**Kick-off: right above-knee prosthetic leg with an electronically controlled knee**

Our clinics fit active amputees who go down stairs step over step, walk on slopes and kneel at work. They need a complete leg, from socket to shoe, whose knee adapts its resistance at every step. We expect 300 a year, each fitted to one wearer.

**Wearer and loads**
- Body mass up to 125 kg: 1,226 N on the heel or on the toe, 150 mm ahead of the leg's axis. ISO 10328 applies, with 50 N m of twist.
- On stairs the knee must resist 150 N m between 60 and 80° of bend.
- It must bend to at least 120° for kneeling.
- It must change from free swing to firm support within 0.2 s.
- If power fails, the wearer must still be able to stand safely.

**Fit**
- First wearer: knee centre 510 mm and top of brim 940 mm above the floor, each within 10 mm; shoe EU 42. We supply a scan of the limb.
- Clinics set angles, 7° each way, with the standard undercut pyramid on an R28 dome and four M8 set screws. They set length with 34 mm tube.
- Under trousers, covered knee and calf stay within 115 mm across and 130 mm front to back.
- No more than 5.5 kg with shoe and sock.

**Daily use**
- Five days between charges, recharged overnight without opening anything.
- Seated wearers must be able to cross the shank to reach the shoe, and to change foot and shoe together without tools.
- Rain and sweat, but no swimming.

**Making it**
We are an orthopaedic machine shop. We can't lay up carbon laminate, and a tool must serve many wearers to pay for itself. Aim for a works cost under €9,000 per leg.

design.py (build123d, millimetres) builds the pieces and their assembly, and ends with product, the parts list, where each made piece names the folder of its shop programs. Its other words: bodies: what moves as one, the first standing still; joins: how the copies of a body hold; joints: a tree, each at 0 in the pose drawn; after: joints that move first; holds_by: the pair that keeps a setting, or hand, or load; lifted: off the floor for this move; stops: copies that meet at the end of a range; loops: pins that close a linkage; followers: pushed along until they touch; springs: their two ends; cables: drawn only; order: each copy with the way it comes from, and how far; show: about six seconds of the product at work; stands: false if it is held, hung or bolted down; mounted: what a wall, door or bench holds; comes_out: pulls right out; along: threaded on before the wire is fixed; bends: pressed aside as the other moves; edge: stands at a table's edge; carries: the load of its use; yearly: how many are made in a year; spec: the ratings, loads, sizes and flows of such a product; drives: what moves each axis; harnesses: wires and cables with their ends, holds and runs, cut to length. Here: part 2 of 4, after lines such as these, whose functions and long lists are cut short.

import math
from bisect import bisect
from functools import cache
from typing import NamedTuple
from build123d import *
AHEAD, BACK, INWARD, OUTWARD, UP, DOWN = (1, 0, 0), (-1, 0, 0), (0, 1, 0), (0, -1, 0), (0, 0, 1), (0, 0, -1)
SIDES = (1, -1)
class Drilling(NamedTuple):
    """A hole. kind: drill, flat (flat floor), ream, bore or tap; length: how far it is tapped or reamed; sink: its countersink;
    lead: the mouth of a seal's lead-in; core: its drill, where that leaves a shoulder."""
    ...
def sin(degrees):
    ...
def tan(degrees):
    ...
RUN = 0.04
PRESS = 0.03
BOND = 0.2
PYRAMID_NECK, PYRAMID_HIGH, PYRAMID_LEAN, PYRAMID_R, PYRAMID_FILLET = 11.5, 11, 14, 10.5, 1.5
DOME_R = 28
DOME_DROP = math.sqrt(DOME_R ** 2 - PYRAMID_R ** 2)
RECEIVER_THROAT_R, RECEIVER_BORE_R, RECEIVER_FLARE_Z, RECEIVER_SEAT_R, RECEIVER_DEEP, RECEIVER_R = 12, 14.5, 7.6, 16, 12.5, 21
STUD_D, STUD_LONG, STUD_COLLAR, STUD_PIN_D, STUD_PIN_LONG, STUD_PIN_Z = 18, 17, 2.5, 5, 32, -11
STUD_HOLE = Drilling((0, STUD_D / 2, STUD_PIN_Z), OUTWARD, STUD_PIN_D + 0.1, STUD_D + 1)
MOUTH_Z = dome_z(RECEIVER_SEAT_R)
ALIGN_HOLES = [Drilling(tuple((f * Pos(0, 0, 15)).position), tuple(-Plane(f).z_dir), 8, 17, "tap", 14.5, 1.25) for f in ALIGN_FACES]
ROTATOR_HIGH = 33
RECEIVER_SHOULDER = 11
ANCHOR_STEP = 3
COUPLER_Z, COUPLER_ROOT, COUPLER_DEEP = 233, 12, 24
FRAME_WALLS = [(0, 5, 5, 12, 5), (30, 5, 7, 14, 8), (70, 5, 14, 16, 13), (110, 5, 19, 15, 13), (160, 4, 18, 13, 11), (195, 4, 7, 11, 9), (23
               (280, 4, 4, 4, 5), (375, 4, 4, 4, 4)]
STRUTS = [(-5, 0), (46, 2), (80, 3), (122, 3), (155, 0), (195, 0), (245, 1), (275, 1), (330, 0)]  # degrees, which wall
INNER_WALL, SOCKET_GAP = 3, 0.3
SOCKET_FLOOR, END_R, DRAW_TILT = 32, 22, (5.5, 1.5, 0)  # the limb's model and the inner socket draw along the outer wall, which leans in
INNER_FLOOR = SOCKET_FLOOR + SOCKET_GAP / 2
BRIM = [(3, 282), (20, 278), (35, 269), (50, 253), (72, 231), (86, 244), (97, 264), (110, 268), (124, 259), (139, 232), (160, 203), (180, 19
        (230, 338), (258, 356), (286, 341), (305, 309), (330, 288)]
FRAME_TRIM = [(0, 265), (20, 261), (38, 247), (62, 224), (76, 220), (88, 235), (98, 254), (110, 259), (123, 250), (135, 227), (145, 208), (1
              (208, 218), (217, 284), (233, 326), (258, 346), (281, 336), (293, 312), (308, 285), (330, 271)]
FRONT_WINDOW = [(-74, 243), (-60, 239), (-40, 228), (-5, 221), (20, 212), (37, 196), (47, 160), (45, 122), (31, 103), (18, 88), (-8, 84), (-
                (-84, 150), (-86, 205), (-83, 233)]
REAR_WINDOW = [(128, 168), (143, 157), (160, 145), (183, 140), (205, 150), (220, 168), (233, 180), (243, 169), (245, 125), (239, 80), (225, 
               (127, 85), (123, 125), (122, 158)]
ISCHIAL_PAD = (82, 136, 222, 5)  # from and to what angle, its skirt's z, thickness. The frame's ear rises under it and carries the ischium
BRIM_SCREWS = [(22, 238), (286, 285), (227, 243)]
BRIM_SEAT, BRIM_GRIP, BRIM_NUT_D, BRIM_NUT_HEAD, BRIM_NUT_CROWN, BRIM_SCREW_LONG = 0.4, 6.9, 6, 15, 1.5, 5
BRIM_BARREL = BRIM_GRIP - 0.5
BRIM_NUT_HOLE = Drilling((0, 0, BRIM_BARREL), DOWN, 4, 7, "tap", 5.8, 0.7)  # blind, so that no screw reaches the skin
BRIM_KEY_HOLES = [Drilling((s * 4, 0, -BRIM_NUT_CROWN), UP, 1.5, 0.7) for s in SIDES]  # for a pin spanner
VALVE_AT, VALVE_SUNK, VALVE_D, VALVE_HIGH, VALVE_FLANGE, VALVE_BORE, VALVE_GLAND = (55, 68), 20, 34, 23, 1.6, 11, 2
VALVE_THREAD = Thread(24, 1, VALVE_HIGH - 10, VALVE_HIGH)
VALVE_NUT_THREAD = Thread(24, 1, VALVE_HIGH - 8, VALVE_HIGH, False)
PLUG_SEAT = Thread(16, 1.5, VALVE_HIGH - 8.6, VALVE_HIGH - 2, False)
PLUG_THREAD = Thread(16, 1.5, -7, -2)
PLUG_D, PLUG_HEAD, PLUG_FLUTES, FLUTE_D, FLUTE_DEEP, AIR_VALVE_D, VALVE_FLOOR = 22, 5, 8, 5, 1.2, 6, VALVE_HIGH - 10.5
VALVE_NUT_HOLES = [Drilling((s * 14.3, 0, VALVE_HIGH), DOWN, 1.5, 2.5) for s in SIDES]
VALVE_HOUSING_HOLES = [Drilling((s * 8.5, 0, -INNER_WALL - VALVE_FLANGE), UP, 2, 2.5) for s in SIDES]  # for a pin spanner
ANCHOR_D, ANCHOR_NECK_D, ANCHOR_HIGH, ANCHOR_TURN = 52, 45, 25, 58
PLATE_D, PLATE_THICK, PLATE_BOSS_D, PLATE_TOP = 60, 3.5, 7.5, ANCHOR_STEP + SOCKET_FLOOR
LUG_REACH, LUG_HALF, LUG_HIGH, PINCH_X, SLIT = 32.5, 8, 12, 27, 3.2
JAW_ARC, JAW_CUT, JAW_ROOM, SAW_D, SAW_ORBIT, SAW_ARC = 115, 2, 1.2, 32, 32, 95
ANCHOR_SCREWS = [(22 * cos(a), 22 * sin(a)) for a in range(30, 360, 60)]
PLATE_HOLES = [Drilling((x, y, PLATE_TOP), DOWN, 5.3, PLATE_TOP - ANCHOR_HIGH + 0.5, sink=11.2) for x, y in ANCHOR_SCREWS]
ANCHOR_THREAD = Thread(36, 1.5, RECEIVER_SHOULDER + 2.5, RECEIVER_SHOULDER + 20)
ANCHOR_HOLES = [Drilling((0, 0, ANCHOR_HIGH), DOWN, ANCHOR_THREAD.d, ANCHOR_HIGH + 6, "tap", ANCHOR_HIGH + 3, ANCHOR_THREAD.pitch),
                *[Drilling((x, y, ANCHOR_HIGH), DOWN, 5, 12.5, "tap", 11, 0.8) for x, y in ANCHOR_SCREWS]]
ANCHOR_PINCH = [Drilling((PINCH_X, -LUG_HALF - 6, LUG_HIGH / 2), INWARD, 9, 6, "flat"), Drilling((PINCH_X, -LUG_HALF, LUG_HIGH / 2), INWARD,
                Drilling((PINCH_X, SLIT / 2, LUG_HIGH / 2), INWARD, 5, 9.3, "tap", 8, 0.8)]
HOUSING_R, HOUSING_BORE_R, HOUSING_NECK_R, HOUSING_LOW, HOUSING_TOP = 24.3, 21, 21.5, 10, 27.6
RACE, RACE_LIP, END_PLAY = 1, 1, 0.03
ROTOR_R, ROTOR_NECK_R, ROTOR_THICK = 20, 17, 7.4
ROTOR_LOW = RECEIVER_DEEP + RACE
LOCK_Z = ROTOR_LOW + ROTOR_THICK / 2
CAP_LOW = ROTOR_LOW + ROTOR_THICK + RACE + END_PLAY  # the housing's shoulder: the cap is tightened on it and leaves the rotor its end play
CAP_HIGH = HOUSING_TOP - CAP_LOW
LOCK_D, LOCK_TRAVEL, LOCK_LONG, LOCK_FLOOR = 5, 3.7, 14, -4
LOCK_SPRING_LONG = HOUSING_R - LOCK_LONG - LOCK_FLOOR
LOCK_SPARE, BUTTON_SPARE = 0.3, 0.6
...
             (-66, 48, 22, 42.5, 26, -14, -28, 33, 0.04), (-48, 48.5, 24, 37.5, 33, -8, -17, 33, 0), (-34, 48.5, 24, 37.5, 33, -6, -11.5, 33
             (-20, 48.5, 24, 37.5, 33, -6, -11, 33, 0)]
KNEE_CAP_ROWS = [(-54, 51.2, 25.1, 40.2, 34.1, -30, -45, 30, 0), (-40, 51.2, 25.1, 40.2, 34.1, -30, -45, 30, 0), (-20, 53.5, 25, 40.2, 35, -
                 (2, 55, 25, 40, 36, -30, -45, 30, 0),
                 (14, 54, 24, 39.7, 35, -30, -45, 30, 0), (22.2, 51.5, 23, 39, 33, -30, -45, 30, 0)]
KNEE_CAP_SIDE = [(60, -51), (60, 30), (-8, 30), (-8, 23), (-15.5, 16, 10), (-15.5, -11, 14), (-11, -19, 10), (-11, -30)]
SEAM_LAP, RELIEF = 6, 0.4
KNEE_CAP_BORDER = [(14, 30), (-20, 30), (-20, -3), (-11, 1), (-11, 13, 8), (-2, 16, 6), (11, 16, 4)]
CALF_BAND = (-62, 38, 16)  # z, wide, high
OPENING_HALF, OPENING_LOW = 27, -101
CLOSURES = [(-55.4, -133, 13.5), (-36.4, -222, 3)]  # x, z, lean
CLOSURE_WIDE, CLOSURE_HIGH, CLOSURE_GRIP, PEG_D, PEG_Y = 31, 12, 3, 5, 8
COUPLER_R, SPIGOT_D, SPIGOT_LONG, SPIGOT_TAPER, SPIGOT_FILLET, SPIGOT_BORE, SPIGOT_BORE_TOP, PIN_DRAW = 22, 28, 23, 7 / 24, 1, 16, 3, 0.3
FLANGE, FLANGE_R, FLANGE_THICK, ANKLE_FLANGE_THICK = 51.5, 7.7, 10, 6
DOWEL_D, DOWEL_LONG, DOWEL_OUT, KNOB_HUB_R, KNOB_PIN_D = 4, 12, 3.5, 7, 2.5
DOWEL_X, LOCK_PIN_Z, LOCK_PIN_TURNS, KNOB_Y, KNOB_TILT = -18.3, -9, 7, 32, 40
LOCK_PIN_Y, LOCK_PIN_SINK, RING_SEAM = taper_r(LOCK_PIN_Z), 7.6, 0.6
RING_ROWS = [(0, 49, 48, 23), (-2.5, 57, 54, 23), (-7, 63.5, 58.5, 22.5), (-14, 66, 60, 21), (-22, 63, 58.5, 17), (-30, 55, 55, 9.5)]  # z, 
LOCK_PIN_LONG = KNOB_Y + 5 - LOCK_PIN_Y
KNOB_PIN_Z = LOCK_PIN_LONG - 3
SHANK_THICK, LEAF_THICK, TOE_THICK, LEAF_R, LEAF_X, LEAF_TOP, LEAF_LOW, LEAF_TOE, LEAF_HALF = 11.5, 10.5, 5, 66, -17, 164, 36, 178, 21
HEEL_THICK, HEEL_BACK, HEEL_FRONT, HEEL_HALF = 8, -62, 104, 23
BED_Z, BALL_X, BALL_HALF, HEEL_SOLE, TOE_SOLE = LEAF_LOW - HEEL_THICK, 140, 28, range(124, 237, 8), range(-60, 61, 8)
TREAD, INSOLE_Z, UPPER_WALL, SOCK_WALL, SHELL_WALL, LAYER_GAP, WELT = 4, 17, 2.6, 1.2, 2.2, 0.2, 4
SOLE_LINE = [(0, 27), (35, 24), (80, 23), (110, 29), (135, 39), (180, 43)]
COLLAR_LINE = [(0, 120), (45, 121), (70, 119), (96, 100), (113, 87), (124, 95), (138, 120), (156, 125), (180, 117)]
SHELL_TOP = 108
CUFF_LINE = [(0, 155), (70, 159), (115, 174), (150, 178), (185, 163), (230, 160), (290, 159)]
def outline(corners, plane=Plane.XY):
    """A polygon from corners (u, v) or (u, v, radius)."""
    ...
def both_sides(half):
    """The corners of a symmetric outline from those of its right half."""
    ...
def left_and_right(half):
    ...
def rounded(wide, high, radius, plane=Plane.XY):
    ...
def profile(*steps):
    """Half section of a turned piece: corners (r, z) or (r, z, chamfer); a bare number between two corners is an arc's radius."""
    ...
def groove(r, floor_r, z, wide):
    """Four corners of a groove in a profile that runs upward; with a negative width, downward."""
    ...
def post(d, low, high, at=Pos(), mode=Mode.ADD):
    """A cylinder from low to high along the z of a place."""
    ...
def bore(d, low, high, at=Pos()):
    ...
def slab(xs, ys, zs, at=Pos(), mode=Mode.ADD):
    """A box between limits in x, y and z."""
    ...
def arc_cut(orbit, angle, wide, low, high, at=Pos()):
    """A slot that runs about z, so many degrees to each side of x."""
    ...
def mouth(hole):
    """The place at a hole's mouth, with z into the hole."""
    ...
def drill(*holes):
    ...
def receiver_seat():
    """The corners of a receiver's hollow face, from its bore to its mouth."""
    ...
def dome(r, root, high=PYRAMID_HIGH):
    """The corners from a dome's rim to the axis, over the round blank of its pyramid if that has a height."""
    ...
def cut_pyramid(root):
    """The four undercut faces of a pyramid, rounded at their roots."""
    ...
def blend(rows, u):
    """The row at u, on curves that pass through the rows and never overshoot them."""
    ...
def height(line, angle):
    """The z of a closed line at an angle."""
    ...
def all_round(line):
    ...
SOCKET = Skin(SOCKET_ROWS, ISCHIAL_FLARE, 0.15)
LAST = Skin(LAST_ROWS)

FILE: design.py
def facet_section(rows, z, wall):
    """The protector's outline at z: eight crowned facets with blended corners."""
    front, front_half, half, side_front, side_rear, rear, rear_half, crown = blend(rows, z)
    rear_wall = wall * math.hypot(1, (blend(rows, z + 4)[5] - blend(rows, z - 4)[5]) / 8)
    right = [(front - wall, front_half - 0.4 * wall), (side_front - 0.4 * wall, half - wall), (side_rear + 0.4 * rear_wall, half - wall), (rear + rear_wall, rear_half - 0.4 * wall)]
    corners = [Vector(x, y, z) for x, y in (*right, *[(x, -y) for x, y in reversed(right)])]
    crowns = [(a + b) / 2 + (b - a).cross(Vector(UP)) * crown * 0.7 for a, b in zip(corners, [*corners[1:], corners[0]])]
    edges = []
    for k, corner in enumerate(corners):
        ahead = corners[(k + 1) % 8]
        before, after, end = corner + (crowns[k - 1] - corner) * 0.35, corner + (crowns[k] - corner) * 0.35, ahead + (crowns[k] - ahead) * 0.35
        edges += [Edge.make_bezier(before, corner, after), Edge.make_bezier(after, crowns[k], end)]
    return Wire(edges)


def faceted(rows, low, high, wall=0):
    count = round((high - low) / 8)
    return Solid.make_loft([facet_section(rows, low + (high - low) * k / count, wall) for k in range(count + 1)])


def on_calf(x, z, lean):
    """A place on the back of the calf, with z outward and y across."""
    return Pos(x, 0, z) * Rot(0, -90 - lean, 0)


def across(side):
    """Turns z toward the inner (1) or the outer (-1) side."""
    return Rot(-90 * side, 0, 0)


PAD_PLACE = on_calf(PAD_X, PAD_Z, PAD_LEAN)
VALVE_PLACE = SOCKET.place(*VALVE_AT, -VALVE_SUNK)
BRIM_PLACES = [SOCKET.place(a, z, -BRIM_SEAT) for a, z in BRIM_SCREWS]
INNER_HOLES = [Drilling(tuple(p.position), tuple(-Plane(p).z_dir), d, 10) for p, d in ((VALVE_PLACE, VALVE_THREAD.d + 0.2), *((p, BRIM_NUT_D) for p in BRIM_PLACES))]


# Socket

def under_frame(deep=0):
    """The distance outward, by angle and height, of a surface that lies so deep within the frame's wall."""
    def distance(angle, z):
        walls = blend(FRAME_WALLS, z)
        return -height([(a, walls[k]) for a, k in STRUTS], angle) - deep

    return distance


def make_socket_frame():
    with BuildPart() as frame:
        add(SOCKET.cup(FRAME_TRIM, 0, under_frame(), 0, SOCKET_FLOOR, lands=3))
        for window in (FRONT_WINDOW, REAR_WINDOW):
            add(SOCKET.window(window), mode=Mode.SUBTRACT)
        anchor = Pos(0, 0, -ANCHOR_STEP) * Rot(0, 0, ANCHOR_TURN)
        bore(ANCHOR_D + 2 * BOND, 0, ANCHOR_HIGH, anchor)
        arc_cut(ANCHOR_D / 2, JAW_ARC, 2 * JAW_ROOM, 0, LUG_HIGH + JAW_CUT, anchor)
        slab((20, 50), (-LUG_HALF - 30, LUG_HALF + 2), (0, LUG_HIGH + 0.5), anchor, Mode.SUBTRACT)
        bore(PLATE_D + 0.6, PLATE_TOP - PLATE_THICK, PLATE_TOP, anchor)
        for x, y in ANCHOR_SCREWS:
            bore(PLATE_BOSS_D + 0.5, ANCHOR_HIGH - 1, PLATE_TOP, anchor * Pos(x, y))
        bore(VALVE_D + 1.5, -4, VALVE_HIGH, VALVE_PLACE)
        for place in BRIM_PLACES:
            bore(BRIM_NUT_D + 0.3, -8, 2, place)
            bore(9, 0, 3, place)
    return frame.part


def valve_flat(deep):
    """What lies outside the flat under the valve, or outside a face so deep within it. Toward the brim the flat runs out in a ramp."""
    r, seat = VALVE_D / 2 + 2, Plane(VALVE_PLACE)
    level = Vector(UP).cross(seat.z_dir)
    side = Plane(seat.origin, x_dir=seat.z_dir.cross(level), z_dir=level)
    with BuildPart() as flat:
        extrude(outline([(-45, -deep), (r, -deep), (50, 6 - deep), (50, 12), (-45, 12)], side), 40, both=True)
    return flat.part


def limb_model(deep, high):
    """The wearer's limb with its rounded end, up to a height; its skin lies so deep within the inner socket's outside."""
    return SOCKET.filling(under_frame(SOCKET_GAP + deep), INNER_FLOOR + deep, high, END_R - deep)


def make_inner_socket():
    with BuildPart() as flat:
        add(valve_flat(INNER_WALL))
        add(limb_model(INNER_WALL / 4, 2 * VALVE_AT[1]), mode=Mode.INTERSECT)
    with BuildPart() as socket:
        add(SOCKET.cup(BRIM, under_frame(SOCKET_GAP), under_frame(SOCKET_GAP + INNER_WALL), INNER_FLOOR, INNER_FLOOR + INNER_WALL, 5, (END_R, END_R - INNER_WALL)))
        add(flat.part)
        add(valve_flat(0), mode=Mode.SUBTRACT)
        for place in BRIM_PLACES:
            bore(BRIM_NUT_HEAD, -14, -BRIM_GRIP, place)
        drill(*INNER_HOLES)
    return socket.part


def ischial_section(angle):
    """The pad's section: it lies on the frame's ear, steps over the rims of frame and inner socket, and thins toward its skirt and its ends."""
    start, end, low, thick = ISCHIAL_PAD
    full = thick * (0.5 + 0.5 * sin(180 * (angle - start) / (end - start)))
    ear, brim = (height(line, angle) + r * math.hypot(1, (height(line, angle + 3) - height(line, angle - 3)) / 9) for line, r in ((FRAME_TRIM, 4.5), (BRIM, 2)))
    wall = under_frame()(angle, brim)
    inside = wall - SOCKET_GAP - INNER_WALL
    runs = [[(low + (ear - low) * k / 3, BOND) for k in range(4)], [(ear, BOND), (ear, under_frame())], [(ear, under_frame()), (brim, wall)], [(brim, wall), (brim, inside)],
            [(brim, inside), (brim + full / 3, inside + 0.8), (brim + 0.6 * full, wall), (brim + full / 4, full / 4), ((2 * ear + low) / 3, full),
             (low + full / 2, full / 2), (low, BOND)]]
    cut = Plane(SOCKET.on(angle, brim), z_dir=SOCKET.normal(angle, ear).cross(SOCKET.on(angle, brim) - SOCKET.on(angle, low)))
    return Wire([Edge.make_spline([SOCKET.at(angle, z, out).project_to_plane(cut) for z, out in run]) for run in runs])


def make_ischial_pad():
    with BuildPart() as pad:
        add(Solid.make_loft([ischial_section(a) for a in range(ISCHIAL_PAD[0], ISCHIAL_PAD[1] + 1, 3)]))
    return pad.part


# Rotator cover

def make_rotator_cover():
    low, lock = HOUSING_LOW - 1.1, Pos(0, 0, LOCK_Z) * across(1)
    with BuildPart() as corners:  # the arm rounds off into the button
        slab((-RING_R, RING_R), (-RING_R, RING_R), (RING_R + 1, ARM_END), lock)
        loft([rounded(*size, Plane(lock).offset(y)) for y, *size in ARM_ROWS], mode=Mode.SUBTRACT)
    with BuildPart() as cover:
        with BuildSketch(Plane.XY.offset(low)) as plan:
            Circle(RING_R)
            add(outline(both_sides([(13, 10), (9, ARM_END, 2)])))
            fillet([v for v in plan.vertices() if 15 < v.Y < RING_R], 8)
        extrude(amount=HOUSING_TOP - low)
        fillet(cover.edges().group_by(Axis.Z)[0], 1.6)
        fillet(cover.edges().group_by(Axis.Z)[-1], 1.2)
        add(corners.part, mode=Mode.SUBTRACT)
        bore(2 * HOUSING_R + 0.3, HOUSING_LOW, HOUSING_TOP)
        bore(2 * HOUSING_NECK_R + 1, low, HOUSING_TOP)
        bore(8.6, 20, HOUSING_R + LOCK_TRAVEL + 1.5, lock)
        bore(4.4, 20, ARM_END, lock)
        extrude(rounded(13.6, 10.6, 3.3, Plane(lock).offset(ARM_END)), -LOCK_TRAVEL - BUTTON_SPARE - 2, mode=Mode.SUBTRACT)
    return cover.part


def make_button():
    long = BUTTON_END - ARM_END
    with BuildPart() as button:
        extrude(rounded(17, 14, 5, Plane.XY.offset(LOCK_TRAVEL + BUTTON_SPARE)), long - LOCK_TRAVEL - BUTTON_SPARE)
        fillet(button.edges().group_by(Axis.Z)[-1], 4.5)
        extrude(rounded(13, 10, 3, Plane.XY.offset(-2)), LOCK_TRAVEL + 3)
        bore(4 + BOND, -2, HOUSING_R + BUTTON_PIN_LONG - ARM_END)
    return button.part


# Protector: an elastomer sleeve, slit down the back, with a knee cap bonded to it

CALF_LOW, CALF_TOP = CALF_ROWS[0][0], CALF_ROWS[-1][0]
KNEE_CAP_LOW, KNEE_CAP_TOP = KNEE_CAP_ROWS[0][0], KNEE_CAP_ROWS[-1][0]
COVER_SCREWS = [Pos(FRONT_OUT, s * COVER_SCREW_Y, COVER_SCREW_Z) * Rot(0, 90, 0) for s in SIDES]


def calf_room():
    with BuildPart() as room:
        add(faceted(CALF_ROWS, CALF_LOW + 2.6, CALF_TOP + 1, COVER_WALL))
        for place in COVER_SCREWS:
            bore(7.6, 0, 25, place)
        for closure in CLOSURES:
            extrude(rounded(CLOSURE_HIGH, CLOSURE_WIDE - 4, 5, Plane(on_calf(*closure))), -CLOSURE_GRIP, mode=Mode.SUBTRACT)
    return room.part


def make_calf_cover():
    (front_x, front_z), (rear_x, rear_z) = KNEE_CAP_SIDE[0], KNEE_CAP_SIDE[-1]
    z, wide, high = CALF_BAND
    with BuildPart() as band:
        extrude(rounded(wide, high, 3, Plane.YZ.shift_origin((0, 0, z))), front_x)
        add(faceted(CALF_ROWS, z - high, z + high, RELIEF), mode=Mode.SUBTRACT)
    with BuildPart() as cover:
        add(faceted(CALF_ROWS, CALF_LOW, CALF_TOP))
        add(band.part, mode=Mode.SUBTRACT)
        add(calf_room(), mode=Mode.SUBTRACT)
        bore(TUBE_D + 6, CALF_LOW - 1, CALF_LOW + 4)
        extrude(outline([(front_x, front_z + SEAM_LAP), (front_x, 0), (-40, 0), (-40, rear_z + SEAM_LAP), (rear_x, rear_z + SEAM_LAP)], Plane.XZ), 60, both=True, mode=Mode.SUBTRACT)
        extrude(outline(both_sides([(OPENING_HALF, OPENING_LOW, 22), (OPENING_HALF, 0)]), Plane.YZ), 80, dir=BACK, mode=Mode.SUBTRACT)
        slab((-80, -10), (-0.55, 0.55), (CALF_LOW - 1, OPENING_LOW + 1), mode=Mode.SUBTRACT)
        bore(PAD_D + 2, -7, 5, PAD_PLACE)
        for closure in CLOSURES:
            place = on_calf(*closure)
            extrude(rounded(CLOSURE_HIGH + 1, CLOSURE_WIDE + 1, 6.4, Plane(place)), 4, mode=Mode.SUBTRACT)
            for s in SIDES:
                bore(PEG_D + 0.3, -5, 1, place * Pos(0, s * PEG_Y))
        for place in COVER_SCREWS:
            bore(3.4, -1, 25, place)
            bore(6, COVER_BOSS, 25, place)
    return cover.part


def knee_cap_form():
    with BuildPart() as border:
        extrude(outline(KNEE_CAP_BORDER, Plane.XZ), 60, both=True)
        add(faceted(KNEE_CAP_ROWS, -10, KNEE_CAP_TOP + 1, RELIEF), mode=Mode.SUBTRACT)
    with BuildPart() as form:
        add(faceted(KNEE_CAP_ROWS, KNEE_CAP_LOW, KNEE_CAP_TOP))
        fillet(form.faces().sort_by(Axis.Z)[-1].edges(), 5)
        add(border.part, mode=Mode.SUBTRACT)
    return form.part


def make_knee_cap():
    with BuildPart() as cap:
        add(knee_cap_form())
        add(faceted(KNEE_CAP_ROWS, KNEE_CAP_LOW - 1, KNEE_CAP_TOP - 2.8, COVER_WALL), mode=Mode.SUBTRACT)
        extrude(outline(KNEE_CAP_SIDE, Plane.XZ), 60, both=True, mode=Mode.INTERSECT)
        extrude(outline([(-40, -24.5), (27, -24.5, 8), (27, 24.5, 8), (-40, 24.5)], Plane.XY.offset(10)), 20, dir=UP, mode=Mode.SUBTRACT)
    return cap.part


def make_closure():
    r, neck = PEG_D / 2, 0.1 - CLOSURE_GRIP
    with BuildPart() as peg:
        revolve(profile((0, 0), (0, neck - 1.8), (r - 0.4, neck - 1.8), (r + 0.8, neck - 0.8), (r + 0.8, neck), (r, neck), (r, 0)), Axis.Z)
    with BuildPart() as closure:
        extrude(rounded(CLOSURE_HIGH, CLOSURE_WIDE, 5.9), 2.2)
        fillet(closure.edges().group_by(Axis.Z)[-1], 1.2)
        with Locations([(0, s * PEG_Y) for s in SIDES]):
            add(peg.part)
    return closure.part


def make_charging_pad():
    r = PAD_D / 2
    with BuildPart() as pad:
        revolve(profile((0, -1), (r - 3, -1), (r - 3, -PAD_DEEP), (r, -PAD_DEEP), (r, 0.5, 1), (0, 0.5)), Axis.Z)
    return pad.part


# Coupler ring and knob

def ring_room():
    low, step = RING_ROWS[-1][0], FLANGE_THICK - COUPLER_DEEP + 1.2
    with BuildPart() as room:
        extrude(rounded(FLANGE + BOND, FLANGE + BOND, FLANGE_R, Plane.XY.offset(low)), step - low)
        post(2 * COUPLER_R + BOND, low, 0)
    return room.part


def make_coupler_ring():
    with BuildPart() as ring:
        loft([rounded(*size, Plane.XY.offset(z)) for z, *size in RING_ROWS])
        add(ring_room(), mode=Mode.SUBTRACT)
        z, long, wide, corner = RING_ROWS[2]
        with BuildSketch(Plane.XY.offset(z)):  # seam
            Circle(long)
            RectangleRounded(long - 2 * RING_SEAM, wide - 2 * RING_SEAM, corner - RING_SEAM, mode=Mode.SUBTRACT)
        extrude(amount=RING_SEAM / 2, both=True, mode=Mode.SUBTRACT)
        bore(9, 0, KNOB_Y, Pos(0, 0, LOCK_PIN_Z) * across(1))
    return ring.part


def make_wing_knob():
    seat = KNOB_Y - LOCK_PIN_Y
    with BuildPart() as knob:
        extrude(outline(both_sides([(7, 0.5, 6), (20, 3, 2.5), (20, 10, 2.5), (13, 9.5, 3), (8, 6, 4)]), Plane.XZ), 3, both=True)
        fillet([e for f in knob.faces().filter_by(Axis.Y) for e in f.edges()], 1.5)
        # The hub presses into the rubber ring, whose friction keeps the pin from shaking loose
        revolve(profile((0, -3), (KNOB_HUB_R, -3, 0.6), (KNOB_HUB_R, 7, 1.2), (0, 7)), Axis.Z)
        bore(6.3, -3, LOCK_PIN_LONG - seat)
        bore(KNOB_PIN_D + 0.3, -8, 8, Pos(0, 0, KNOB_PIN_Z - seat) * across(1))
    return knob.part


# Foot shell, sock and sneaker

SOCK_OUT = -UPPER_WALL - LAYER_GAP
SHELL_OUT = SOCK_OUT - SOCK_WALL - LAYER_GAP
SOCK_Z = INSOLE_Z + UPPER_WALL
SHELL_Z = SOCK_Z + SOCK_WALL
SOLE_Z = SHELL_Z + SHELL_WALL
SOLE_THICK = round(BED_Z - SOLE_Z, 1)


def make_foot_shell():
    with BuildPart() as lips:  # over the heel leaf and the toe sole, they keep the shell on
        slab((HEEL_BACK - 20, HEEL_BACK + 8), (-50, 50), (LEAF_LOW, LEAF_LOW + SHELL_WALL))
        slab((LEAF_TOE + 1, LEAF_TOE + 30), (-50, 50), (BED_Z, BED_Z + SHELL_WALL))
        add(LAST.filling(SHELL_OUT - SHELL_WALL / 2, SHELL_Z, 2 * SHELL_Z), mode=Mode.INTERSECT)
    with BuildPart() as shell:
        add(LAST.cup([(0, SHELL_TOP + 8)], SHELL_OUT, SHELL_OUT - SHELL_WALL, SHELL_Z, SOLE_Z))
        split(bisect_by=Plane.XY.offset(SHELL_TOP), keep=Keep.BOTTOM)
        add(lips.part)
    return shell.part


def make_sole(angles):
    """A solid rubber bed under the heel or the toe. It fills the shell from wall to wall, and leaves the arch free to spring."""
    with BuildPart() as sole:
        with BuildSketch():
            with BuildLine():
                rim = Spline([tuple(LAST.at(a, SOLE_Z, SHELL_OUT - SHELL_WALL - LAYER_GAP))[:2] for a in angles])
                Line(rim @ 1, rim @ 0)
            make_face()
        extrude(amount=SOLE_THICK, dir=UP)
    return sole.part


def make_heel_sole():
    return make_sole(HEEL_SOLE)


def make_toe_sole():
    return make_sole(TOE_SOLE)


def make_sock():
    with BuildPart() as sock:
        add(LAST.cup(CUFF_LINE, SOCK_OUT, SOCK_OUT - SOCK_WALL, SOCK_Z, SHELL_Z))
    return sock.part


def make_shoe_upper():
    with BuildPart() as upper:
        add(LAST.cup(all_round(COLLAR_LINE), 0, -UPPER_WALL, INSOLE_Z, SOCK_Z, lands=3))
    return upper.part


def make_midsole():
    with BuildPart() as sole:
        add(LAST.cup(all_round(SOLE_LINE), WELT, 0.1, TREAD, INSOLE_Z))
    return sole.part


def make_outsole():
    line = [(0, 24), (9, 22), (20, 8), (60, 7), (110, 7), (117, 8), (126, 19), (150, 21), (180, 22)]
    with BuildPart() as sole:
        add(LAST.cup(all_round(line), WELT + 1.4, WELT + 0.1, 0, TREAD))
    return sole.part


def make_shoe_panel(rungs, side=1, inner=0.1, outer=1.5, holes=()):
    with BuildPart() as panel:
        add(LAST.patch([(side * a, y, side * b, z) for a, y, b, z in rungs], inner, outer))
        for angle, z in holes:
            bore(LACE_HOLE, -2, 2 * outer, LAST.place(side * angle, z))
    return panel.part


def mirrored_rungs(half, about):
    return [*half, *[(2 * about - a, y, 2 * about - b, z) for a, y, b, z in reversed(half[:-1])]]


TOE_CAP = mirrored_rungs([(-86, 26.5, -84, 30), (-74, 26, -72, 39), (-52, 26, -50, 48), (-30, 27, -30, 52), (-14, 29, -14, 54), (0, 30, 0, 55)], 0)
HEEL_COUNTER = mirrored_rungs([(108, 32, 110, 36), (124, 38, 125, 54), (140, 43, 140, 74), (160, 45, 160, 84), (180, 46, 180, 84)], 180)
HEEL_TAB = mirrored_rungs([(138, 91, 141, 117), (158, 86, 158, 122), (180, 86, 180, 115)], 180)
SIDE_PANEL = [(71, 58, 68, 66), (79, 48, 73, 76), (94, 34, 83, 88), (108, 38, 100, 82), (118, 51, 114, 76), (124, 63, 122, 71)]
SIDE_WEDGE = [(92, 28, 95, 31), (81, 35, 84, 40.5), (70, 42, 75, 50), (59, 47.5, 65, 63)]
EYESTAY = [(0.3, 70, 0.3, 65), (17, 74, 36, 66), (24, 86, 59, 69), (31, 101, 68, 88), (44, 118, 66, 110)]
TONGUE = [(-11, 76, 11, 76), (-21, 90, 21, 90), (-29, 105, 29, 105), (-42, 122, 42, 122), (-58, 130, 58, 130), (-60, 139, 60, 139), (-48, 145, 48, 145)]
TOP_EYELET, LACE_HOLE = (78, 106), 4.5
EYELETS = [(25, 72), (31, 79), (36, 87), (42, 96), (49, 105), (56, 113)]


# Socket fittings

def make_brim_nut():
    r, head = BRIM_NUT_D / 2, BRIM_NUT_HEAD / 2
    with BuildPart() as nut:
        revolve(profile((0, -BRIM_NUT_CROWN), (head - 2.6, -BRIM_NUT_CROWN), -3.5, (head, -0.3), (head, 0), (r, 0), (r, BRIM_BARREL, 0.3), (0, BRIM_BARREL)), Axis.Z)
        drill(BRIM_NUT_HOLE, *BRIM_KEY_HOLES)
    return nut.part


def make_valve_housing():
    r, seat, core, low = VALVE_THREAD.d / 2, PLUG_SEAT.d / 2, (PLUG_SEAT.d - PLUG_SEAT.pitch) / 2, -INNER_WALL - VALVE_FLANGE
    with BuildPart() as housing:
        revolve(profile((VALVE_BORE / 2, low, 0.5), (r, low), -12, (VALVE_D / 2, -INNER_WALL - 0.5), (VALVE_D / 2, -INNER_WALL), (r, -INNER_WALL), (r, VALVE_HIGH, 0.7),
                        (seat + 0.2, VALVE_HIGH, 0.4), (seat + 0.2, PLUG_SEAT.high), (seat, PLUG_SEAT.high), (seat, PLUG_SEAT.low), (core, PLUG_SEAT.low), (core, VALVE_FLOOR),
                        (VALVE_BORE / 2, VALVE_FLOOR)), Axis.Z)
        drill(*VALVE_HOUSING_HOLES)
    return housing.part


def make_valve_nut():
    r, thread_r, face = VALVE_D / 2, VALVE_THREAD.d / 2, 0.1
    with BuildPart() as nut:
        revolve(profile((thread_r + 0.1, face, VALVE_GLAND), (r, face, 0.5), (r, VALVE_HIGH - 1.5), -1.5, (r - 1.5, VALVE_HIGH), (thread_r, VALVE_HIGH), (thread_r, VALVE_NUT_THREAD.low),
                        (thread_r + 0.1, VALVE_NUT_THREAD.low)), Axis.Z)
        drill(*VALVE_NUT_HOLES)
    return nut.part

def make_valve_plug():
    r, head, hole = PLUG_THREAD.d / 2, PLUG_D / 2, AIR_VALVE_D / 2
    with BuildPart() as plug:
        revolve(profile((hole, PLUG_THREAD.low), (r, PLUG_THREAD.low, 0.9), (r, PLUG_THREAD.high), (r - 1, PLUG_THREAD.high), (r - 1, 0), (head, 0), (head, PLUG_HEAD - 1), -1,
                        (head - 1, PLUG_HEAD), (hole, PLUG_HEAD)), Axis.Z)
        with BuildSketch():  # finger flutes
            with PolarLocations(head + FLUTE_D / 2 - FLUTE_DEEP, PLUG_FLUTES):
                Circle(FLUTE_D / 2)
        extrude(amount=PLUG_HEAD, mode=Mode.SUBTRACT)
    return plug.part


def make_air_valve():
    r, low = AIR_VALVE_D / 2 + 0.15, PLUG_THREAD.low
    with BuildPart() as valve:
        revolve(profile((0, low - 1.5), (r - 0.5, low - 1.5), (r + 0.6, low), (r, low), (r, PLUG_HEAD), (r + 1.5, PLUG_HEAD), (r + 1.5, PLUG_HEAD + 1, 0.5), (0, PLUG_HEAD + 1)), Axis.Z)
    return valve.part


def make_socket_anchor():
    with BuildPart() as anchor:
        for d, low, high in ((ANCHOR_NECK_D, 0, ANCHOR_STEP), (ANCHOR_D, ANCHOR_STEP, LUG_HIGH)):
            with BuildSketch(Plane.XY.offset(low)) as plan:
                Circle(d / 2)
                Rectangle(LUG_REACH, 2 * LUG_HALF, align=(Align.MIN, Align.CENTER))
                fillet([v for v in plan.vertices() if 0 < v.X < d / 2], 5.2)
            extrude(amount=high - low)
        post(ANCHOR_D, LUG_HIGH, ANCHOR_HIGH)
        arc_cut(SAW_ORBIT, SAW_ARC, SAW_D, LUG_HIGH, LUG_HIGH + JAW_CUT)
        slab((0, LUG_REACH), (-SLIT / 2, SLIT / 2), (0, LUG_HIGH), mode=Mode.SUBTRACT)
        drill(*ANCHOR_HOLES, *ANCHOR_PINCH)
    return anchor.part


def make_anchor_plate():
    with BuildPart() as plate:
        post(PLATE_D, PLATE_TOP - PLATE_THICK, PLATE_TOP)
        for x, y in ANCHOR_SCREWS:
            post(PLATE_BOSS_D, ANCHOR_HIGH, PLATE_TOP, Pos(x, y))
        drill(*PLATE_HOLES)
    return plate.part


def make_socket_receiver():
    r, thread_r = RECEIVER_R, ANCHOR_THREAD.d / 2
    with BuildPart() as receiver:
        revolve(profile(*receiver_seat(), (RECEIVER_SEAT_R + 0.8, MOUTH_Z), (r, MOUTH_Z + 0.6), (r, RECEIVER_SHOULDER, 0.5), (thread_r - 1.1, RECEIVER_SHOULDER),
                        (thread_r - 1.1, ANCHOR_THREAD.low), (thread_r, ANCHOR_THREAD.low),
                        (thread_r, ANCHOR_THREAD.high, 1), (RECEIVER_BORE_R, ANCHOR_THREAD.high)), Axis.Z)
        drill(*ALIGN_HOLES)
    return receiver.part


# Rotator

def make_rotator_housing():
    thread_r, core = HOUSING_THREAD.d / 2, (HOUSING_THREAD.d - HOUSING_THREAD.pitch) / 2
    with BuildPart() as housing:
        revolve(profile(*receiver_seat(), (17.5, MOUTH_Z), (HOUSING_NECK_R, HOUSING_LOW - 2), (HOUSING_NECK_R, HOUSING_LOW - 0.5), 0.5, (HOUSING_NECK_R + 0.5, HOUSING_LOW),
                        (HOUSING_R, HOUSING_LOW, 0.4), (HOUSING_R, HOUSING_TOP), (thread_r, HOUSING_TOP), (thread_r, HOUSING_THREAD.low), (core, HOUSING_THREAD.low), (core, CAP_LOW),
                        (HOUSING_BORE_R, CAP_LOW), (HOUSING_BORE_R, RECEIVER_DEEP + 0.5), 0.5, (HOUSING_BORE_R - 0.5, RECEIVER_DEEP), (RECEIVER_BORE_R, RECEIVER_DEEP)), Axis.Z)
        drill(*ALIGN_HOLES, *HOUSING_HOLES)
    return housing.part


def make_rotor():
    top = ROTOR_LOW + ROTOR_THICK
    with BuildPart() as rotor:
        revolve(profile((0, ROTOR_LOW), (ROTOR_R, ROTOR_LOW, 0.3), (ROTOR_R, top, 0.3), (ROTOR_NECK_R + 0.5, top), 0.5, (ROTOR_NECK_R, top + 0.5),
                        *dome(ROTOR_NECK_R, ROTATOR_HIGH)), Axis.Z)
        cut_pyramid(ROTATOR_HIGH)
        drill(*ROTOR_HOLES)
    return rotor.part


def make_bearing_ring(back=0):
    inner, lip, outer = ROTOR_NECK_R + 0.5, ROTOR_R + RUN, HOUSING_BORE_R - RUN
    with BuildPart() as ring:
        revolve(profile((inner, back), (outer, back, 0.4), (outer, RACE + RACE_LIP), (lip, RACE + RACE_LIP), (lip, RACE), (inner, RACE)), Axis.Z)
    return ring.part


def make_rotator_cap():
    r, nose = CAP_THREAD.d / 2, (CAP_THREAD.d - CAP_THREAD.pitch) / 2 - 0.15
    with BuildPart() as cap:
        revolve(profile((ROTOR_NECK_R + 0.82, 0), (nose, 0), (nose, CAP_THREAD.low - 0.4), (r, CAP_THREAD.low + 0.2), (r, CAP_HIGH), (ROTOR_NECK_R + 0.3, CAP_HIGH),
                        (ROTOR_NECK_R + 0.3, 1.4), (ROTOR_NECK_R + 0.82, 1.4)), Axis.Z)
        drill(*CAP_HOLES)
    return cap.part


def make_lock_plunger():
    r, stem = (LOCK_D - RUN) / 2, LOCK_TRAVEL + LOCK_SPARE - LOCK_SPRING_LONG
    with BuildPart() as plunger:
        revolve(profile((0, stem), (1.5, stem, 0.2), (1.5, 0), (r, 0), (r, LOCK_LONG, 0.4), (0, LOCK_LONG)), Axis.Z)
    return plunger.part


def make_button_pin():
    with BuildPart() as pin:
        revolve(profile((0, 0), (2.1, 0, 0.3), (2.1, LOCK_TRAVEL), (4, LOCK_TRAVEL), (4, LOCK_TRAVEL + 1.5), (2, LOCK_TRAVEL + 1.5), (2, BUTTON_PIN_LONG, 0.4),
                        (0, BUTTON_PIN_LONG)), Axis.Z)
    return pin.part


# Knee

def make_pyramid_stud():
    r = (STUD_D + PRESS) / 2
    with BuildPart() as stud:
        revolve(profile((0, -STUD_LONG), (r, -STUD_LONG, 0.6), (r, -STUD_COLLAR - 0.5), 0.5, (r + 0.5, -STUD_COLLAR), (PYRAMID_R, -STUD_COLLAR), (PYRAMID_R, PYRAMID_HIGH),
                        (0, PYRAMID_HIGH)), Axis.Z)
        cut_pyramid(0)
        drill(STUD_HOLE)
    return stud.part


def make_knee_head():
    heel = FORK_HEEL_Z - FORK_R * tan(45 - FORK_SLOPE / 2)
    with BuildPart() as head:
        with BuildSketch(Plane.XZ):
            add(outline([(HEAD_FRONT, HEAD_TOP), (FORK_BACK, HEAD_TOP, 5), (FORK_BACK, heel, FORK_R), (FORK_ROOT, heel - (FORK_ROOT - FORK_BACK) * tan(FORK_SLOPE), 8),
                         (AXIS_X - HUB_HALF, HUB_LOW, 3), (AXIS_X + HUB_HALF, HUB_LOW, 3), (NOSE_ROOT, 0, NOSE_FILLET), (NOSE_X, 0), (NOSE_X, NOSE_THICK, 3)]))
        extrude(amount=HEAD_HALF, both=True)
        revolve(profile((0, HEAD_TOP), *dome(HEAD_DOME_R, DOME_DROP, 0)), Axis.Z)
        slab((FORK_BACK - 1, FORK_FLOOR), (-FORK_HALF, FORK_HALF), (-DOME_R, DOME_R), mode=Mode.SUBTRACT)
        extrude(outline(both_sides([(FORK_HALF, -DOME_R), (FORK_HALF, HEAD_TOP, EYE_POCKET_R)]), Plane.YZ.offset(EYE_POCKET_X)), FORK_R, dir=BACK, mode=Mode.SUBTRACT)
        drill(*HEAD_HOLES, *HEAD_SET_HOLES)
    return head.part


def make_knee_shaft():
    r = (SHAFT_D - 0.01) / 2
    with BuildPart() as shaft:
        revolve(profile((0, -SHAFT_HALF), (r, -SHAFT_HALF, 0.6), (r, SHAFT_HALF, 0.6), (CUP_D / 2, SHAFT_HALF, 0.3), (CUP_D / 2, SHAFT_HALF - CUP_HIGH),
                        (0, SHAFT_HALF - CUP_HIGH)), Axis.Z)
        slab((-SHAFT_D, SHAFT_D), (SHAFT_FLAT, SHAFT_D), (-4.5, 4.5), mode=Mode.SUBTRACT)
    return shaft.part


def make_rod_pin():
    r = (PIN_D - 0.02) / 2
    with BuildPart() as pin:
        revolve(profile((0, -HEAD_HALF), (r, -HEAD_HALF, 0.6), *(c for s in (-1, 1) for c in groove(r, PIN_D / 2 - PIN_GROOVE, s * PIN_SCREW_Y, PIN_GROOVE_WIDE)),
                        (r, HEAD_HALF, 0.6), (0, HEAD_HALF)), Axis.Z)
    return pin.part


def make_ring(inner, outer, high):
    with BuildPart() as ring:
        post(outer, 0, high)
        if inner:
            bore(inner, 0, high)
    return ring.part


def make_thrust_washer():
    return make_ring(SHAFT_D + 0.3, 26, CHEEK_IN - HEAD_HALF - KNEE_PLAY / 2)


def make_magnet_cup():
    r, seat = (CUP_D - BOND) / 2, MAGNET_SEAT_D / 2
    with BuildPart() as cup:
        revolve(profile((0, -CUP_HIGH), (r, -CUP_HIGH, 0.4), (r, 0), (seat, 0), (seat, -MAGNET_HIGH), (0, -MAGNET_HIGH)), Axis.Z)
    return cup.part


def make_knee_frame():
    with BuildPart() as frame:
        with BuildSketch(Plane.XY.offset(FLOOR_Z)) as clamp:
            Circle(CLAMP_R)
            Rectangle(-CLAMP_BACK, 2 * CLAMP_HALF, align=(Align.MAX, Align.CENTER))
            fillet([v for v in clamp.vertices() if CLAMP_BACK + 1 < v.X < 0], 5.2)
        extrude(amount=CLAMP_Z - FLOOR_Z)
        post(4 * CLAMP_R, FLOOR_Z - FLOOR_THICK, FOOT_TOP)
        fillet(frame.faces().filter_by(Plane.XY).sort_by(Axis.Z)[1].inner_wires()[0].edges(), CLAMP_FILLET)
        with BuildSketch(Plane.XY.offset(FOOT_TOP)) as floor:
            Circle(CLAMP_R)
            add(outline(left_and_right([(FOOT_FRONT, PAD_OUT), (FOOT_BACK, PAD_OUT), (FOOT_BACK, CLAMP_HALF, 5.2), (CLAMP_BACK, CLAMP_HALF)])))
            fillet([v for v in floor.vertices() if v.X > 0 and 1 < abs(v.Y) < CLAMP_R], 5.2)
        extrude(amount=CLAMP_Z - FOOT_TOP, mode=Mode.INTERSECT)
        for x in (FOOT_BACK, FOOT_FRONT):
            extrude(outline([(x, FOOT_TOP), (x, FLOOR_Z, 6.2), (2 * x, FLOOR_Z), (2 * x, FOOT_TOP)], Plane.XZ), CHEEK_OUT, both=True, mode=Mode.SUBTRACT)
        extrude(outline([(-CLAMP_R - 0.5, CLAMP_Z), (CLAMP_BACK, CLAMP_Z), (CLAMP_BACK, CLAMP_Z + 13)], Plane.XZ), CHEEK_OUT, both=True, mode=Mode.SUBTRACT)
        extrude(outline(FRAME_SIDE, Plane.XZ), CHEEK_OUT, both=True)
        extrude(outline(both_sides(FRAME_FRONT), Plane.YZ), 40, both=True, mode=Mode.INTERSECT)
        extrude(outline(both_sides(FRAME_ROOM), Plane.YZ.offset(FRONT_IN)), 70, dir=BACK, mode=Mode.SUBTRACT)
        slab((CLAMP_BACK, BUMP_LAND), (-CHEEK_IN, CHEEK_IN), (BUMP_LOW - ROOM_FILLET, CHEEK_TOP + 1), mode=Mode.SUBTRACT)
        slab((CLAMP_BACK, BUMP_SEAT), (-BUMP_LAND_IN, BUMP_LAND_IN), (BUMP_LOW, BUMP_TOP), mode=Mode.SUBTRACT)
        slab((CLAMP_BACK, LEDGE_X), (-CHEEK_IN, CHEEK_IN), (BUMP_TOP + ROOM_FILLET, CHEEK_TOP + 1), mode=Mode.SUBTRACT)
        slab((0, FRONT_OUT), (-CHEEK_IN, CHEEK_IN), (-STOP_GIVE, CHEEK_TOP + 1), mode=Mode.SUBTRACT)
        extrude(outline(left_and_right([(0, CHEEK_IN), (FRONT_IN, CHEEK_IN, 4.2)]), Plane.XY.offset(-STOP_THICK)), STOP_THICK, dir=UP, mode=Mode.SUBTRACT)
        extrude(outline(both_sides([(WALL_IN, EDGE_LOW[1]), (WALL_IN, FRONT_LOW, FRONT_CORNER)]), Plane.YZ), FRONT_OUT, dir=AHEAD, mode=Mode.SUBTRACT)
        x, z, long, wide = FRAME_WINDOW
        with BuildSketch(Plane.XZ):
            with Locations((x, z)):
                SlotOverall(long, wide, rotation=90)
        extrude(amount=CHEEK_OUT, both=True, mode=Mode.SUBTRACT)
        slab((CLAMP_BACK, 0), (-SLIT / 2, SLIT / 2), (CLAMP_Z, FLOOR_Z), mode=Mode.SUBTRACT)
        drill(*FRAME_HOLES)
    return frame.part


def make_bearing_cap():
    r = SIDE_CAP_D / 2
    back, waist = ((x - AXIS_X, AXIS_Z - z, corner) for x, z, corner in (CHEEK_CORNER, CHEEK_WAIST))
    with BuildPart() as cap:
        revolve(profile((0, 0), (r, 0), (r, SIDE_CAP_HIGH, 0.6), (0, SIDE_CAP_HIGH)), Axis.Z)
        extrude(outline(left_and_right([back, waist, (0, r + 1), (r + 1, r + 1)])), SIDE_CAP_HIGH, dir=UP, mode=Mode.INTERSECT)
        drill(*[Drilling((x, y, SIDE_CAP_HIGH), DOWN, 3.4, SIDE_CAP_HIGH, sink=6.72) for x, y in SIDE_CAP_SCREWS])
    return cap.part


def make_side_cap():  # a bearing cap with room for the angle board, and a notch for its lead
    r, (long, wide, thick), half = SIDE_CAP_D / 2, ANGLE_BOARD, 1.3
    with BuildPart() as cap:
        add(make_bearing_cap())
        extrude(rounded(long + 1, wide + 1, 1), ANGLE_BOARD_LIFT + thick, mode=Mode.SUBTRACT)
        extrude(outline(left_and_right([(long / 2, 6.5), (r - 2, 2)])), ANGLE_BOARD_LIFT + thick, dir=UP, mode=Mode.SUBTRACT)
        slab((0, r + 1), (-half, half), (0, 2 * half), mode=Mode.SUBTRACT)
    return cap.part


def make_extension_stop():
    with BuildPart() as pad:
        extrude(rounded(FRONT_IN - LEDGE_X - 0.4, 2 * HEAD_HALF, 3), STOP_THICK)
    return pad.part


def make_flexion_bumper():
    with BuildPart() as bumper:
        extrude(rounded(BUMP_HIGH, BUMP_WIDE, 1), BUMP_THICK)
    return bumper.part


# Damper

def make_damper_block():
    front = [(14, BLOCK_LOW), (BLOCK_HALF, -9), (BLOCK_HALF, 9), (14, 16, 7), (14, BULGE_LOW - 8, 7), (BLOCK_HALF, BULGE_LOW), (BLOCK_HALF, 72, 30), (17, BLOCK_TOP)]
    plan = [(BLOCK_FRONT, -BLOCK_HALF, BLOCK_FRONT_R), (BLOCK_FRONT, BLOCK_HALF, BLOCK_FRONT_R), (BLOCK_BACK, BLOCK_HALF, BLOCK_BACK_R), (BLOCK_BACK, -BLOCK_HALF, BLOCK_BACK_R)]
    with BuildPart() as block:
        extrude(outline(plan), BLOCK_TOP + 1, both=True)
        extrude(outline(BLOCK_SIDE, Plane.XZ), 30, both=True, mode=Mode.INTERSECT)
        extrude(outline(both_sides(front), Plane.YZ), 40, both=True, mode=Mode.INTERSECT)
        for s in SIDES:
            with BuildSketch(Plane.XZ.offset(s * FIN_FLOOR)):
                with Locations([Pos(end) * Rot(0, 0, FIN_SLANT) * Pos(-FIN_LONG / 2, 0) for end in FIN_ENDS]):
                    SlotCenterToCenter(FIN_LONG, FIN_GAP)
            extrude(amount=s * BLOCK_HALF, mode=Mode.SUBTRACT)
        drill(*PIVOT_SEATS, *BLOCK_HOLES, *VALVE_HOLES, PORT_SPOT, RISER_SPOT, *OIL_WAYS, *PLUG_SEATS, STORE_FEED, FILL_PORT, REFILL_SEAT, *FLOOR_SEATS, PROBE_SEAT, SHIELD_SCREW)
    return block.part


def make_damper_shield():
    with BuildPart() as shield:
        extrude(outline(both_sides([(SHIELD_HALF, SHIELD_LOW, 5), (SHIELD_HALF, SHIELD_TOP, 14)]), Plane.YZ), 40, dir=BACK)
        extrude(outline(BLOCK_SIDE, Plane.XZ.shift_origin((-SHIELD_THICK, 0, 0))), BLOCK_HALF, both=True, mode=Mode.INTERSECT)
        extrude(outline(BLOCK_SIDE, Plane.XZ), BLOCK_HALF, both=True, mode=Mode.SUBTRACT)
        bore(SHIELD_SCREW.d + 0.4, -SHIELD_THICK, 0, mouth(SHIELD_SCREW))
    return shield.part


def make_piston_rod():
    r, (low, high) = (ROD_D - RUN) / 2, ROD_THREADS
    end, relief = low.d / 2, low.d / 2 - 0.7
    with BuildPart() as rod:
        revolve(profile((0, low.low), (end, low.low, 0.7), (end, low.high), (relief, low.high), (relief, 0), (r, 0, 0.3), (r, ROD_LONG - ROD_LEAD), (r - 0.3, ROD_LONG), (relief, ROD_LONG),
                        (relief, high.low), (end, high.low), (end, high.high, 0.7), (0, high.high)), Axis.Z)
    return rod.part


def make_rod_eye():
    with BuildPart() as eye:
        with BuildSketch(Plane.XZ) as side:
            Circle(EYE_R)
            Rectangle(2 * EYE_NECK_HALF, EYE_NECK, align=(Align.CENTER, Align.MAX))
            fillet([v for v in side.vertices() if -EYE_R < v.Y < -1], 6)
        extrude(amount=EYE_HALF, both=True)
        extrude(outline(both_sides([(EYE_NECK_HALF, -EYE_NECK), (EYE_HALF, -8), (EYE_HALF, EYE_R + 1)]), Plane.YZ), EYE_R + 1, both=True, mode=Mode.INTERSECT)
        drill(*EYE_HOLES)
    return eye.part


def make_piston():
    r, bore_r = BORE_D / 2 - 0.15, PISTON_THREAD.d / 2
    with BuildPart() as piston:
        revolve(profile((bore_r, 0), (r, 0, 0.3), *(c for d, z, wide in (PISTON_SEAL, PISTON_BAND) for c in groove(r, d / 2, z, wide)), (r, PISTON_HIGH, 0.3), (bore_r, PISTON_HIGH)), Axis.Z)
        drill(*PISTON_HOLES)
    return piston.part


def make_piston_ring(floor, z, wide, play=0, gap=0):
    with BuildPart() as ring:
        post(BORE_D - play, z - wide / 2 + 0.1, z + wide / 2 - 0.1)
        bore(floor, 0, PISTON_HIGH)
        if gap:
            slab((0, BORE_D), (-gap / 2, gap / 2), (0, PISTON_HIGH), mode=Mode.SUBTRACT)
    return ring.part


def make_gland():
    clear, r, thread_r = ROD_D / 2 + 0.1, (PILOT_D - RUN) / 2, GLAND_THREAD.d / 2
    guide_top, wiper_low = ROD_GUIDE[1] - GLAND_DEEP, GLAND_HIGH - WIPER[1]
    with BuildPart() as gland:
        revolve(profile((ROD_GUIDE[0] / 2, -GLAND_DEEP, 0.5), (r, -GLAND_DEEP, 0.4),
                        *groove(r, GLAND_GROOVE_D / 2, GLAND_SEAL_Z + BACKUP_THICK / 2, GLAND_SEAL_ROOM + BACKUP_THICK), (r, GLAND_THREAD.low),
                        (thread_r, GLAND_THREAD.low, 0.7), (thread_r, GLAND_THREAD.high), (thread_r - 0.7, GLAND_THREAD.high), (thread_r - 0.7, 0), (GLAND_D / 2, 0),
                        (GLAND_D / 2, GLAND_HIGH, GLAND_CHAMFER), (WIPER[0] / 2, GLAND_HIGH, 0.3), (WIPER[0] / 2, wiper_low), (clear, wiper_low), (clear, guide_top + ROD_SEAL[1]),
                        (ROD_SEAL[0] / 2, guide_top + ROD_SEAL[1]), (ROD_SEAL[0] / 2, guide_top, 0.25), (ROD_GUIDE[0] / 2, guide_top)), Axis.Z)
        drill(*GLAND_HOLES)
    return gland.part


def make_backup_ring():
    with BuildPart() as ring:
        add(make_ring(GLAND_GROOVE_D, PILOT_D, BACKUP_THICK))
        slab((0, PILOT_D), (-2, 2), (-0.05, 0.05), Pos(0, 0, BACKUP_THICK / 2) * Rot(BACKUP_SCARF, 0, 0), Mode.SUBTRACT)
    return ring.part


def make_rod_seal():
    rod, seat, high = ROD_D / 2, ROD_SEAL[0] / 2, ROD_SEAL[1] - 0.4
    with BuildPart() as seal:
        revolve(profile((rod, 0), (rod - 0.25, -high), (rod + 0.6, -high), ((rod + seat) / 2, -high / 2), (seat - 0.6, -high), (seat + 0.2, -high), (seat, 0)), Axis.Z)
    return seal.part


def make_rod_wiper():
    rod, seat, high = ROD_D / 2, (WIPER[0] + 0.1) / 2, WIPER[1]
    with BuildPart() as wiper:
        revolve(profile((rod + 0.8, 0), (seat, 0), (seat, high), (rod + 1.2, high), (rod + 0.3, high + 0.8), (rod - 0.15, high + 0.8)), Axis.Z)
    return wiper.part


def make_accumulator_piston():
    r, stem, low = (STORE_D - FLOAT_PLAY) / 2, STORE_SPRING[0] / 2 - STORE_SPRING[1] - 0.45, FLOAT_TRAVEL - STORE_SPRING_LONG
    with BuildPart() as piston:
        revolve(profile((0, low), (stem, low, 1), (stem, 0), (r, 0, 0.5), *groove(r, STORE_D / 2 - FLOAT_GLAND, FLOAT_HIGH / 2, 2.6), (r, FLOAT_HIGH, 0.5), (0, FLOAT_HIGH)), Axis.Z)
        drill(FLOAT_HOLE)
    return piston.part


def make_accumulator_cap():
    r, cup = STORE_THREAD.d / 2, STORE_SPRING[0] / 2 + 0.25
    with BuildPart() as cap:
        revolve(profile((STORE_CAP_BORE / 2, STORE_CAP_LOW), (STORE_CUP_D / 2, STORE_CAP_LOW, 1), (STORE_CUP_D / 2, -STORE_CAP_THICK), (r + 1.5, -STORE_CAP_THICK, 0.6),
                        (r + 1.5, 0), (r - 0.7, 0), (r - 0.7, STORE_THREAD.low), (r, STORE_THREAD.low), (r, STORE_CAP_HIGH, 0.7),
                        (cup, STORE_CAP_HIGH), (cup, -STORE_CUP_DEEP), (STORE_CAP_BORE / 2, -STORE_CUP_DEEP)), Axis.Z)
        drill(*STORE_CAP_HOLES)
    return cap.part

def make_valve_sleeve():
    r, thread_r = (SLEEVE_D + PRESS) / 2, SLEEVE_THREAD.d / 2
    with BuildPart() as sleeve:
        revolve(profile((thread_r, -SLEEVE_CUP), (6, -SLEEVE_CUP, 0.4), (6, 0), (r - 0.3, 0), (r - 0.3, 1), (r, 1), *groove(r, SLEEVE_D / 2 - 0.82, SLEEVE_SEAL_Z, 1.4),
                        *groove(r, r - 0.9, SLEEVE_PORT.at[2], 4.5), (r, SLEEVE_NOSE, 0.6), (CORE_D / 2, SLEEVE_NOSE), (CORE_D / 2, SLEEVE_LEAD[1]), (SLEEVE_LEAD[0] / 2, 0),
                        (thread_r - 0.25, 0), (thread_r - 0.25, SLEEVE_THREAD.high), (thread_r, SLEEVE_THREAD.high)), Axis.Z)
        drill(SLEEVE_PORT)
    return sleeve.part


def make_valve_core():
    r, floor = (CORE_D - 0.03) / 2, CORE_PORT.at[2] - 1.5
    with BuildPart() as core:
        revolve(profile((0, -CORE_COLLAR), (DOG_D / 2, -CORE_COLLAR), (DOG_D / 2, -0.1), (r, -0.1), *groove(r, CORE_D / 2 - 0.83, STEM_SEAL_Z, 1.4), (r, CORE_TOP, 0.3),
                        (CORE_WAY_D / 2, CORE_TOP), (CORE_WAY_D / 2, floor), (0, floor)), Axis.Z)
        slab((-DOG_D, DOG_D), (-(TANG_WIDE + TANG_PLAY) / 2, (TANG_WIDE + TANG_PLAY) / 2), (-CORE_COLLAR, TANG_HIGH + 0.1 - CORE_COLLAR), mode=Mode.SUBTRACT)
        drill(CORE_PORT)
        with BuildSketch(mode=Mode.PRIVATE) as meter:
            with BuildLine():
                ThreePointArc(METER_FLOOR)
                Polyline(METER_FLOOR[-1], (0, -CORE_D), (CORE_D, -CORE_D), (CORE_D, 0), METER_FLOOR[0])
            make_face()
        with BuildSketch(Plane.XY.offset(CORE_PORT.at[2])):
            with PolarLocations(0, 2):
                add(meter.sketch)
        extrude(amount=METER_WIDE / 2, both=True, mode=Mode.SUBTRACT)
    return core.part


def make_valve_coupler():
    with BuildPart() as dog:
        post(DOG_D, 0, DOG_HIGH + TANG_HIGH)
        bore(MOTOR_SHAFT_D, 0, MOTOR_SHAFT_LONG + 0.5)
        for s in SIDES:
            slab((-DOG_D, DOG_D), (s * TANG_WIDE / 2, s * DOG_D), (DOG_HIGH, DOG_HIGH + TANG_HIGH), mode=Mode.SUBTRACT)
        drill(DOG_HOLE)
    return dog.part


def make_accumulator_spring():
    return make_ring(STORE_SPRING[0] - 2 * STORE_SPRING[1], STORE_SPRING[0], STORE_SPRING_LONG)


def make_lock_spring():
    return make_ring(LOCK_SPRING[0] - 2 * LOCK_SPRING[1], LOCK_SPRING[0], LOCK_SPRING_LONG)


def make_gearmotor():
    with BuildPart() as motor:
        r = MOTOR_D / 2
        revolve(profile((0, -MOTOR_LONG), (r, -MOTOR_LONG, 0.3), *groove(r, r - 0.3, 5 - MOTOR_LONG, 0.5), *groove(r, r - 0.3, -11, 0.5), (r, 0), (SLEEVE_THREAD.d / 2, 0),
                        (SLEEVE_THREAD.d / 2, MOTOR_NOSE), (MOTOR_SHAFT_D / 2 + 0.02, MOTOR_NOSE), (MOTOR_SHAFT_D / 2 + 0.02, 0), (0, 0)), Axis.Z)
    return motor.part


def make_gearmotor_shaft():
    with BuildPart() as shaft:
        post(MOTOR_SHAFT_D - 0.01, 0, MOTOR_NOSE + MOTOR_SHAFT_LONG)
        slab((MOTOR_FLAT, 2), (-2, 2), (MOTOR_NOSE + 0.8, MOTOR_NOSE + MOTOR_SHAFT_LONG), mode=Mode.SUBTRACT)
    return shaft.part


def make_stub_shaft():
    r, journal, wall = STUB_THREAD.d / 2, (PIN_D - RUN) / 2, STUB_THREAD.low
    with BuildPart() as stub:
        revolve(profile((0, -STUB_LONG), (journal, -STUB_LONG, 0.6), (journal, wall - STUB_FILLET), STUB_FILLET, (journal + STUB_FILLET, wall), (r, wall, 0.4),
                        (r, STUB_THREAD.high), (r - 0.7, STUB_THREAD.high), (r - 0.7, 0), (STUB_HEAD_D / 2, 0), (STUB_HEAD_D / 2, STUB_HEAD_HIGH, 1), (0, STUB_HEAD_HIGH)), Axis.Z)
        with BuildSketch():
            RegularPolygon(STUB_KEY / 2, 6, major_radius=False)
        extrude(amount=STUB_LONG, both=True, mode=Mode.SUBTRACT)
    return stub.part


def make_pivot_bush():
    inside, outside, flange = (PIN_D + PRESS) / 2, (BUSH_D + PRESS) / 2, WALL_IN - BLOCK_HALF - 0.1
    with BuildPart() as bush:
        revolve(profile((inside, -PIVOT_BUSH_LONG), (outside, -PIVOT_BUSH_LONG), (outside, 0), (8, 0), (8, flange), (inside, flange, STUB_FILLET)), Axis.Z)
    return bush.part


# Electronics

NOTCHES = [(Pos(x, end * (TRAY_LONG - TRAY_WALL) / 2, NOTCH_Z), d) for x, end, d in BOARD_SOCKETS.values()]


def make_main_board():
    with BuildPart() as board:
        extrude(rounded(BOARD_WIDE, BOARD_LONG, BOARD_R), BOARD_THICK)
        for x, y in BOARD_HOLES:
            bore(2.7, 0, BOARD_THICK, Pos(x, y))
    return board.part


def make_angle_board():
    with BuildPart() as board:
        extrude(rounded(*ANGLE_BOARD[:2], BOARD_R), ANGLE_BOARD[2])
    return board.part


def make_board_tray():
    with BuildPart() as tray:
        extrude(rounded(TRAY_WIDE, TRAY_LONG, 3.5), TRAY_HIGH)
        extrude(rounded(TRAY_WIDE - 2 * TRAY_WALL, TRAY_LONG - 2 * TRAY_WALL, 2, Plane.XY.offset(TRAY_FLOOR)), TRAY_HIGH, mode=Mode.SUBTRACT)
        for place, d in NOTCHES:
            bore(d, -TRAY_WALL, TRAY_WALL, place * across(1))
            slab((-d / 2, d / 2), (-TRAY_WALL, TRAY_WALL), (0, TRAY_HIGH), place, Mode.SUBTRACT)
        for x, y in BOARD_HOLES:
            post(5.5, 0, BOARD_LIFT, Pos(x, y))
            bore(2.8, 0, BOARD_LIFT, Pos(x, y))
    return tray.part


def make_board_lid():
    seat = BOARD_LIFT + BOARD_THICK - TRAY_HIGH
    with BuildPart() as lid:
        extrude(rounded(TRAY_WIDE, TRAY_LONG, 3.5), LID_THICK)
        chamfer(lid.edges().group_by(Axis.Z)[-1], 0.7)
        for x, y in BOARD_HOLES:
            post(5.5, seat, 0, Pos(x, y))
            post(7.4, -2.4, 0, Pos(x, y))
            bore(2.8, seat, 0, Pos(x, y))
            bore(5.2, -LID_SCREW_SUNK, LID_THICK, Pos(x, y))
        with BuildSketch():  # lip
            RectangleRounded(TRAY_WIDE - 2 * TRAY_WALL - 0.5, TRAY_LONG - 2 * TRAY_WALL - 0.5, 1.8)
            RectangleRounded(TRAY_WIDE - 2 * TRAY_WALL - 2.5, TRAY_LONG - 2 * TRAY_WALL - 2.5, 1, mode=Mode.SUBTRACT)
        extrude(amount=-1.2)
        for place, d in NOTCHES:
            slab((0.2 - d / 2, d / 2 - 0.2), (-TRAY_WALL / 2, TRAY_WALL / 2), (d / 2 - TRAY_HIGH, -NOTCH_Z), place)
        bore(VENT_D, 0, LID_THICK, Pos(*BEEPER_AT))
    return lid.part
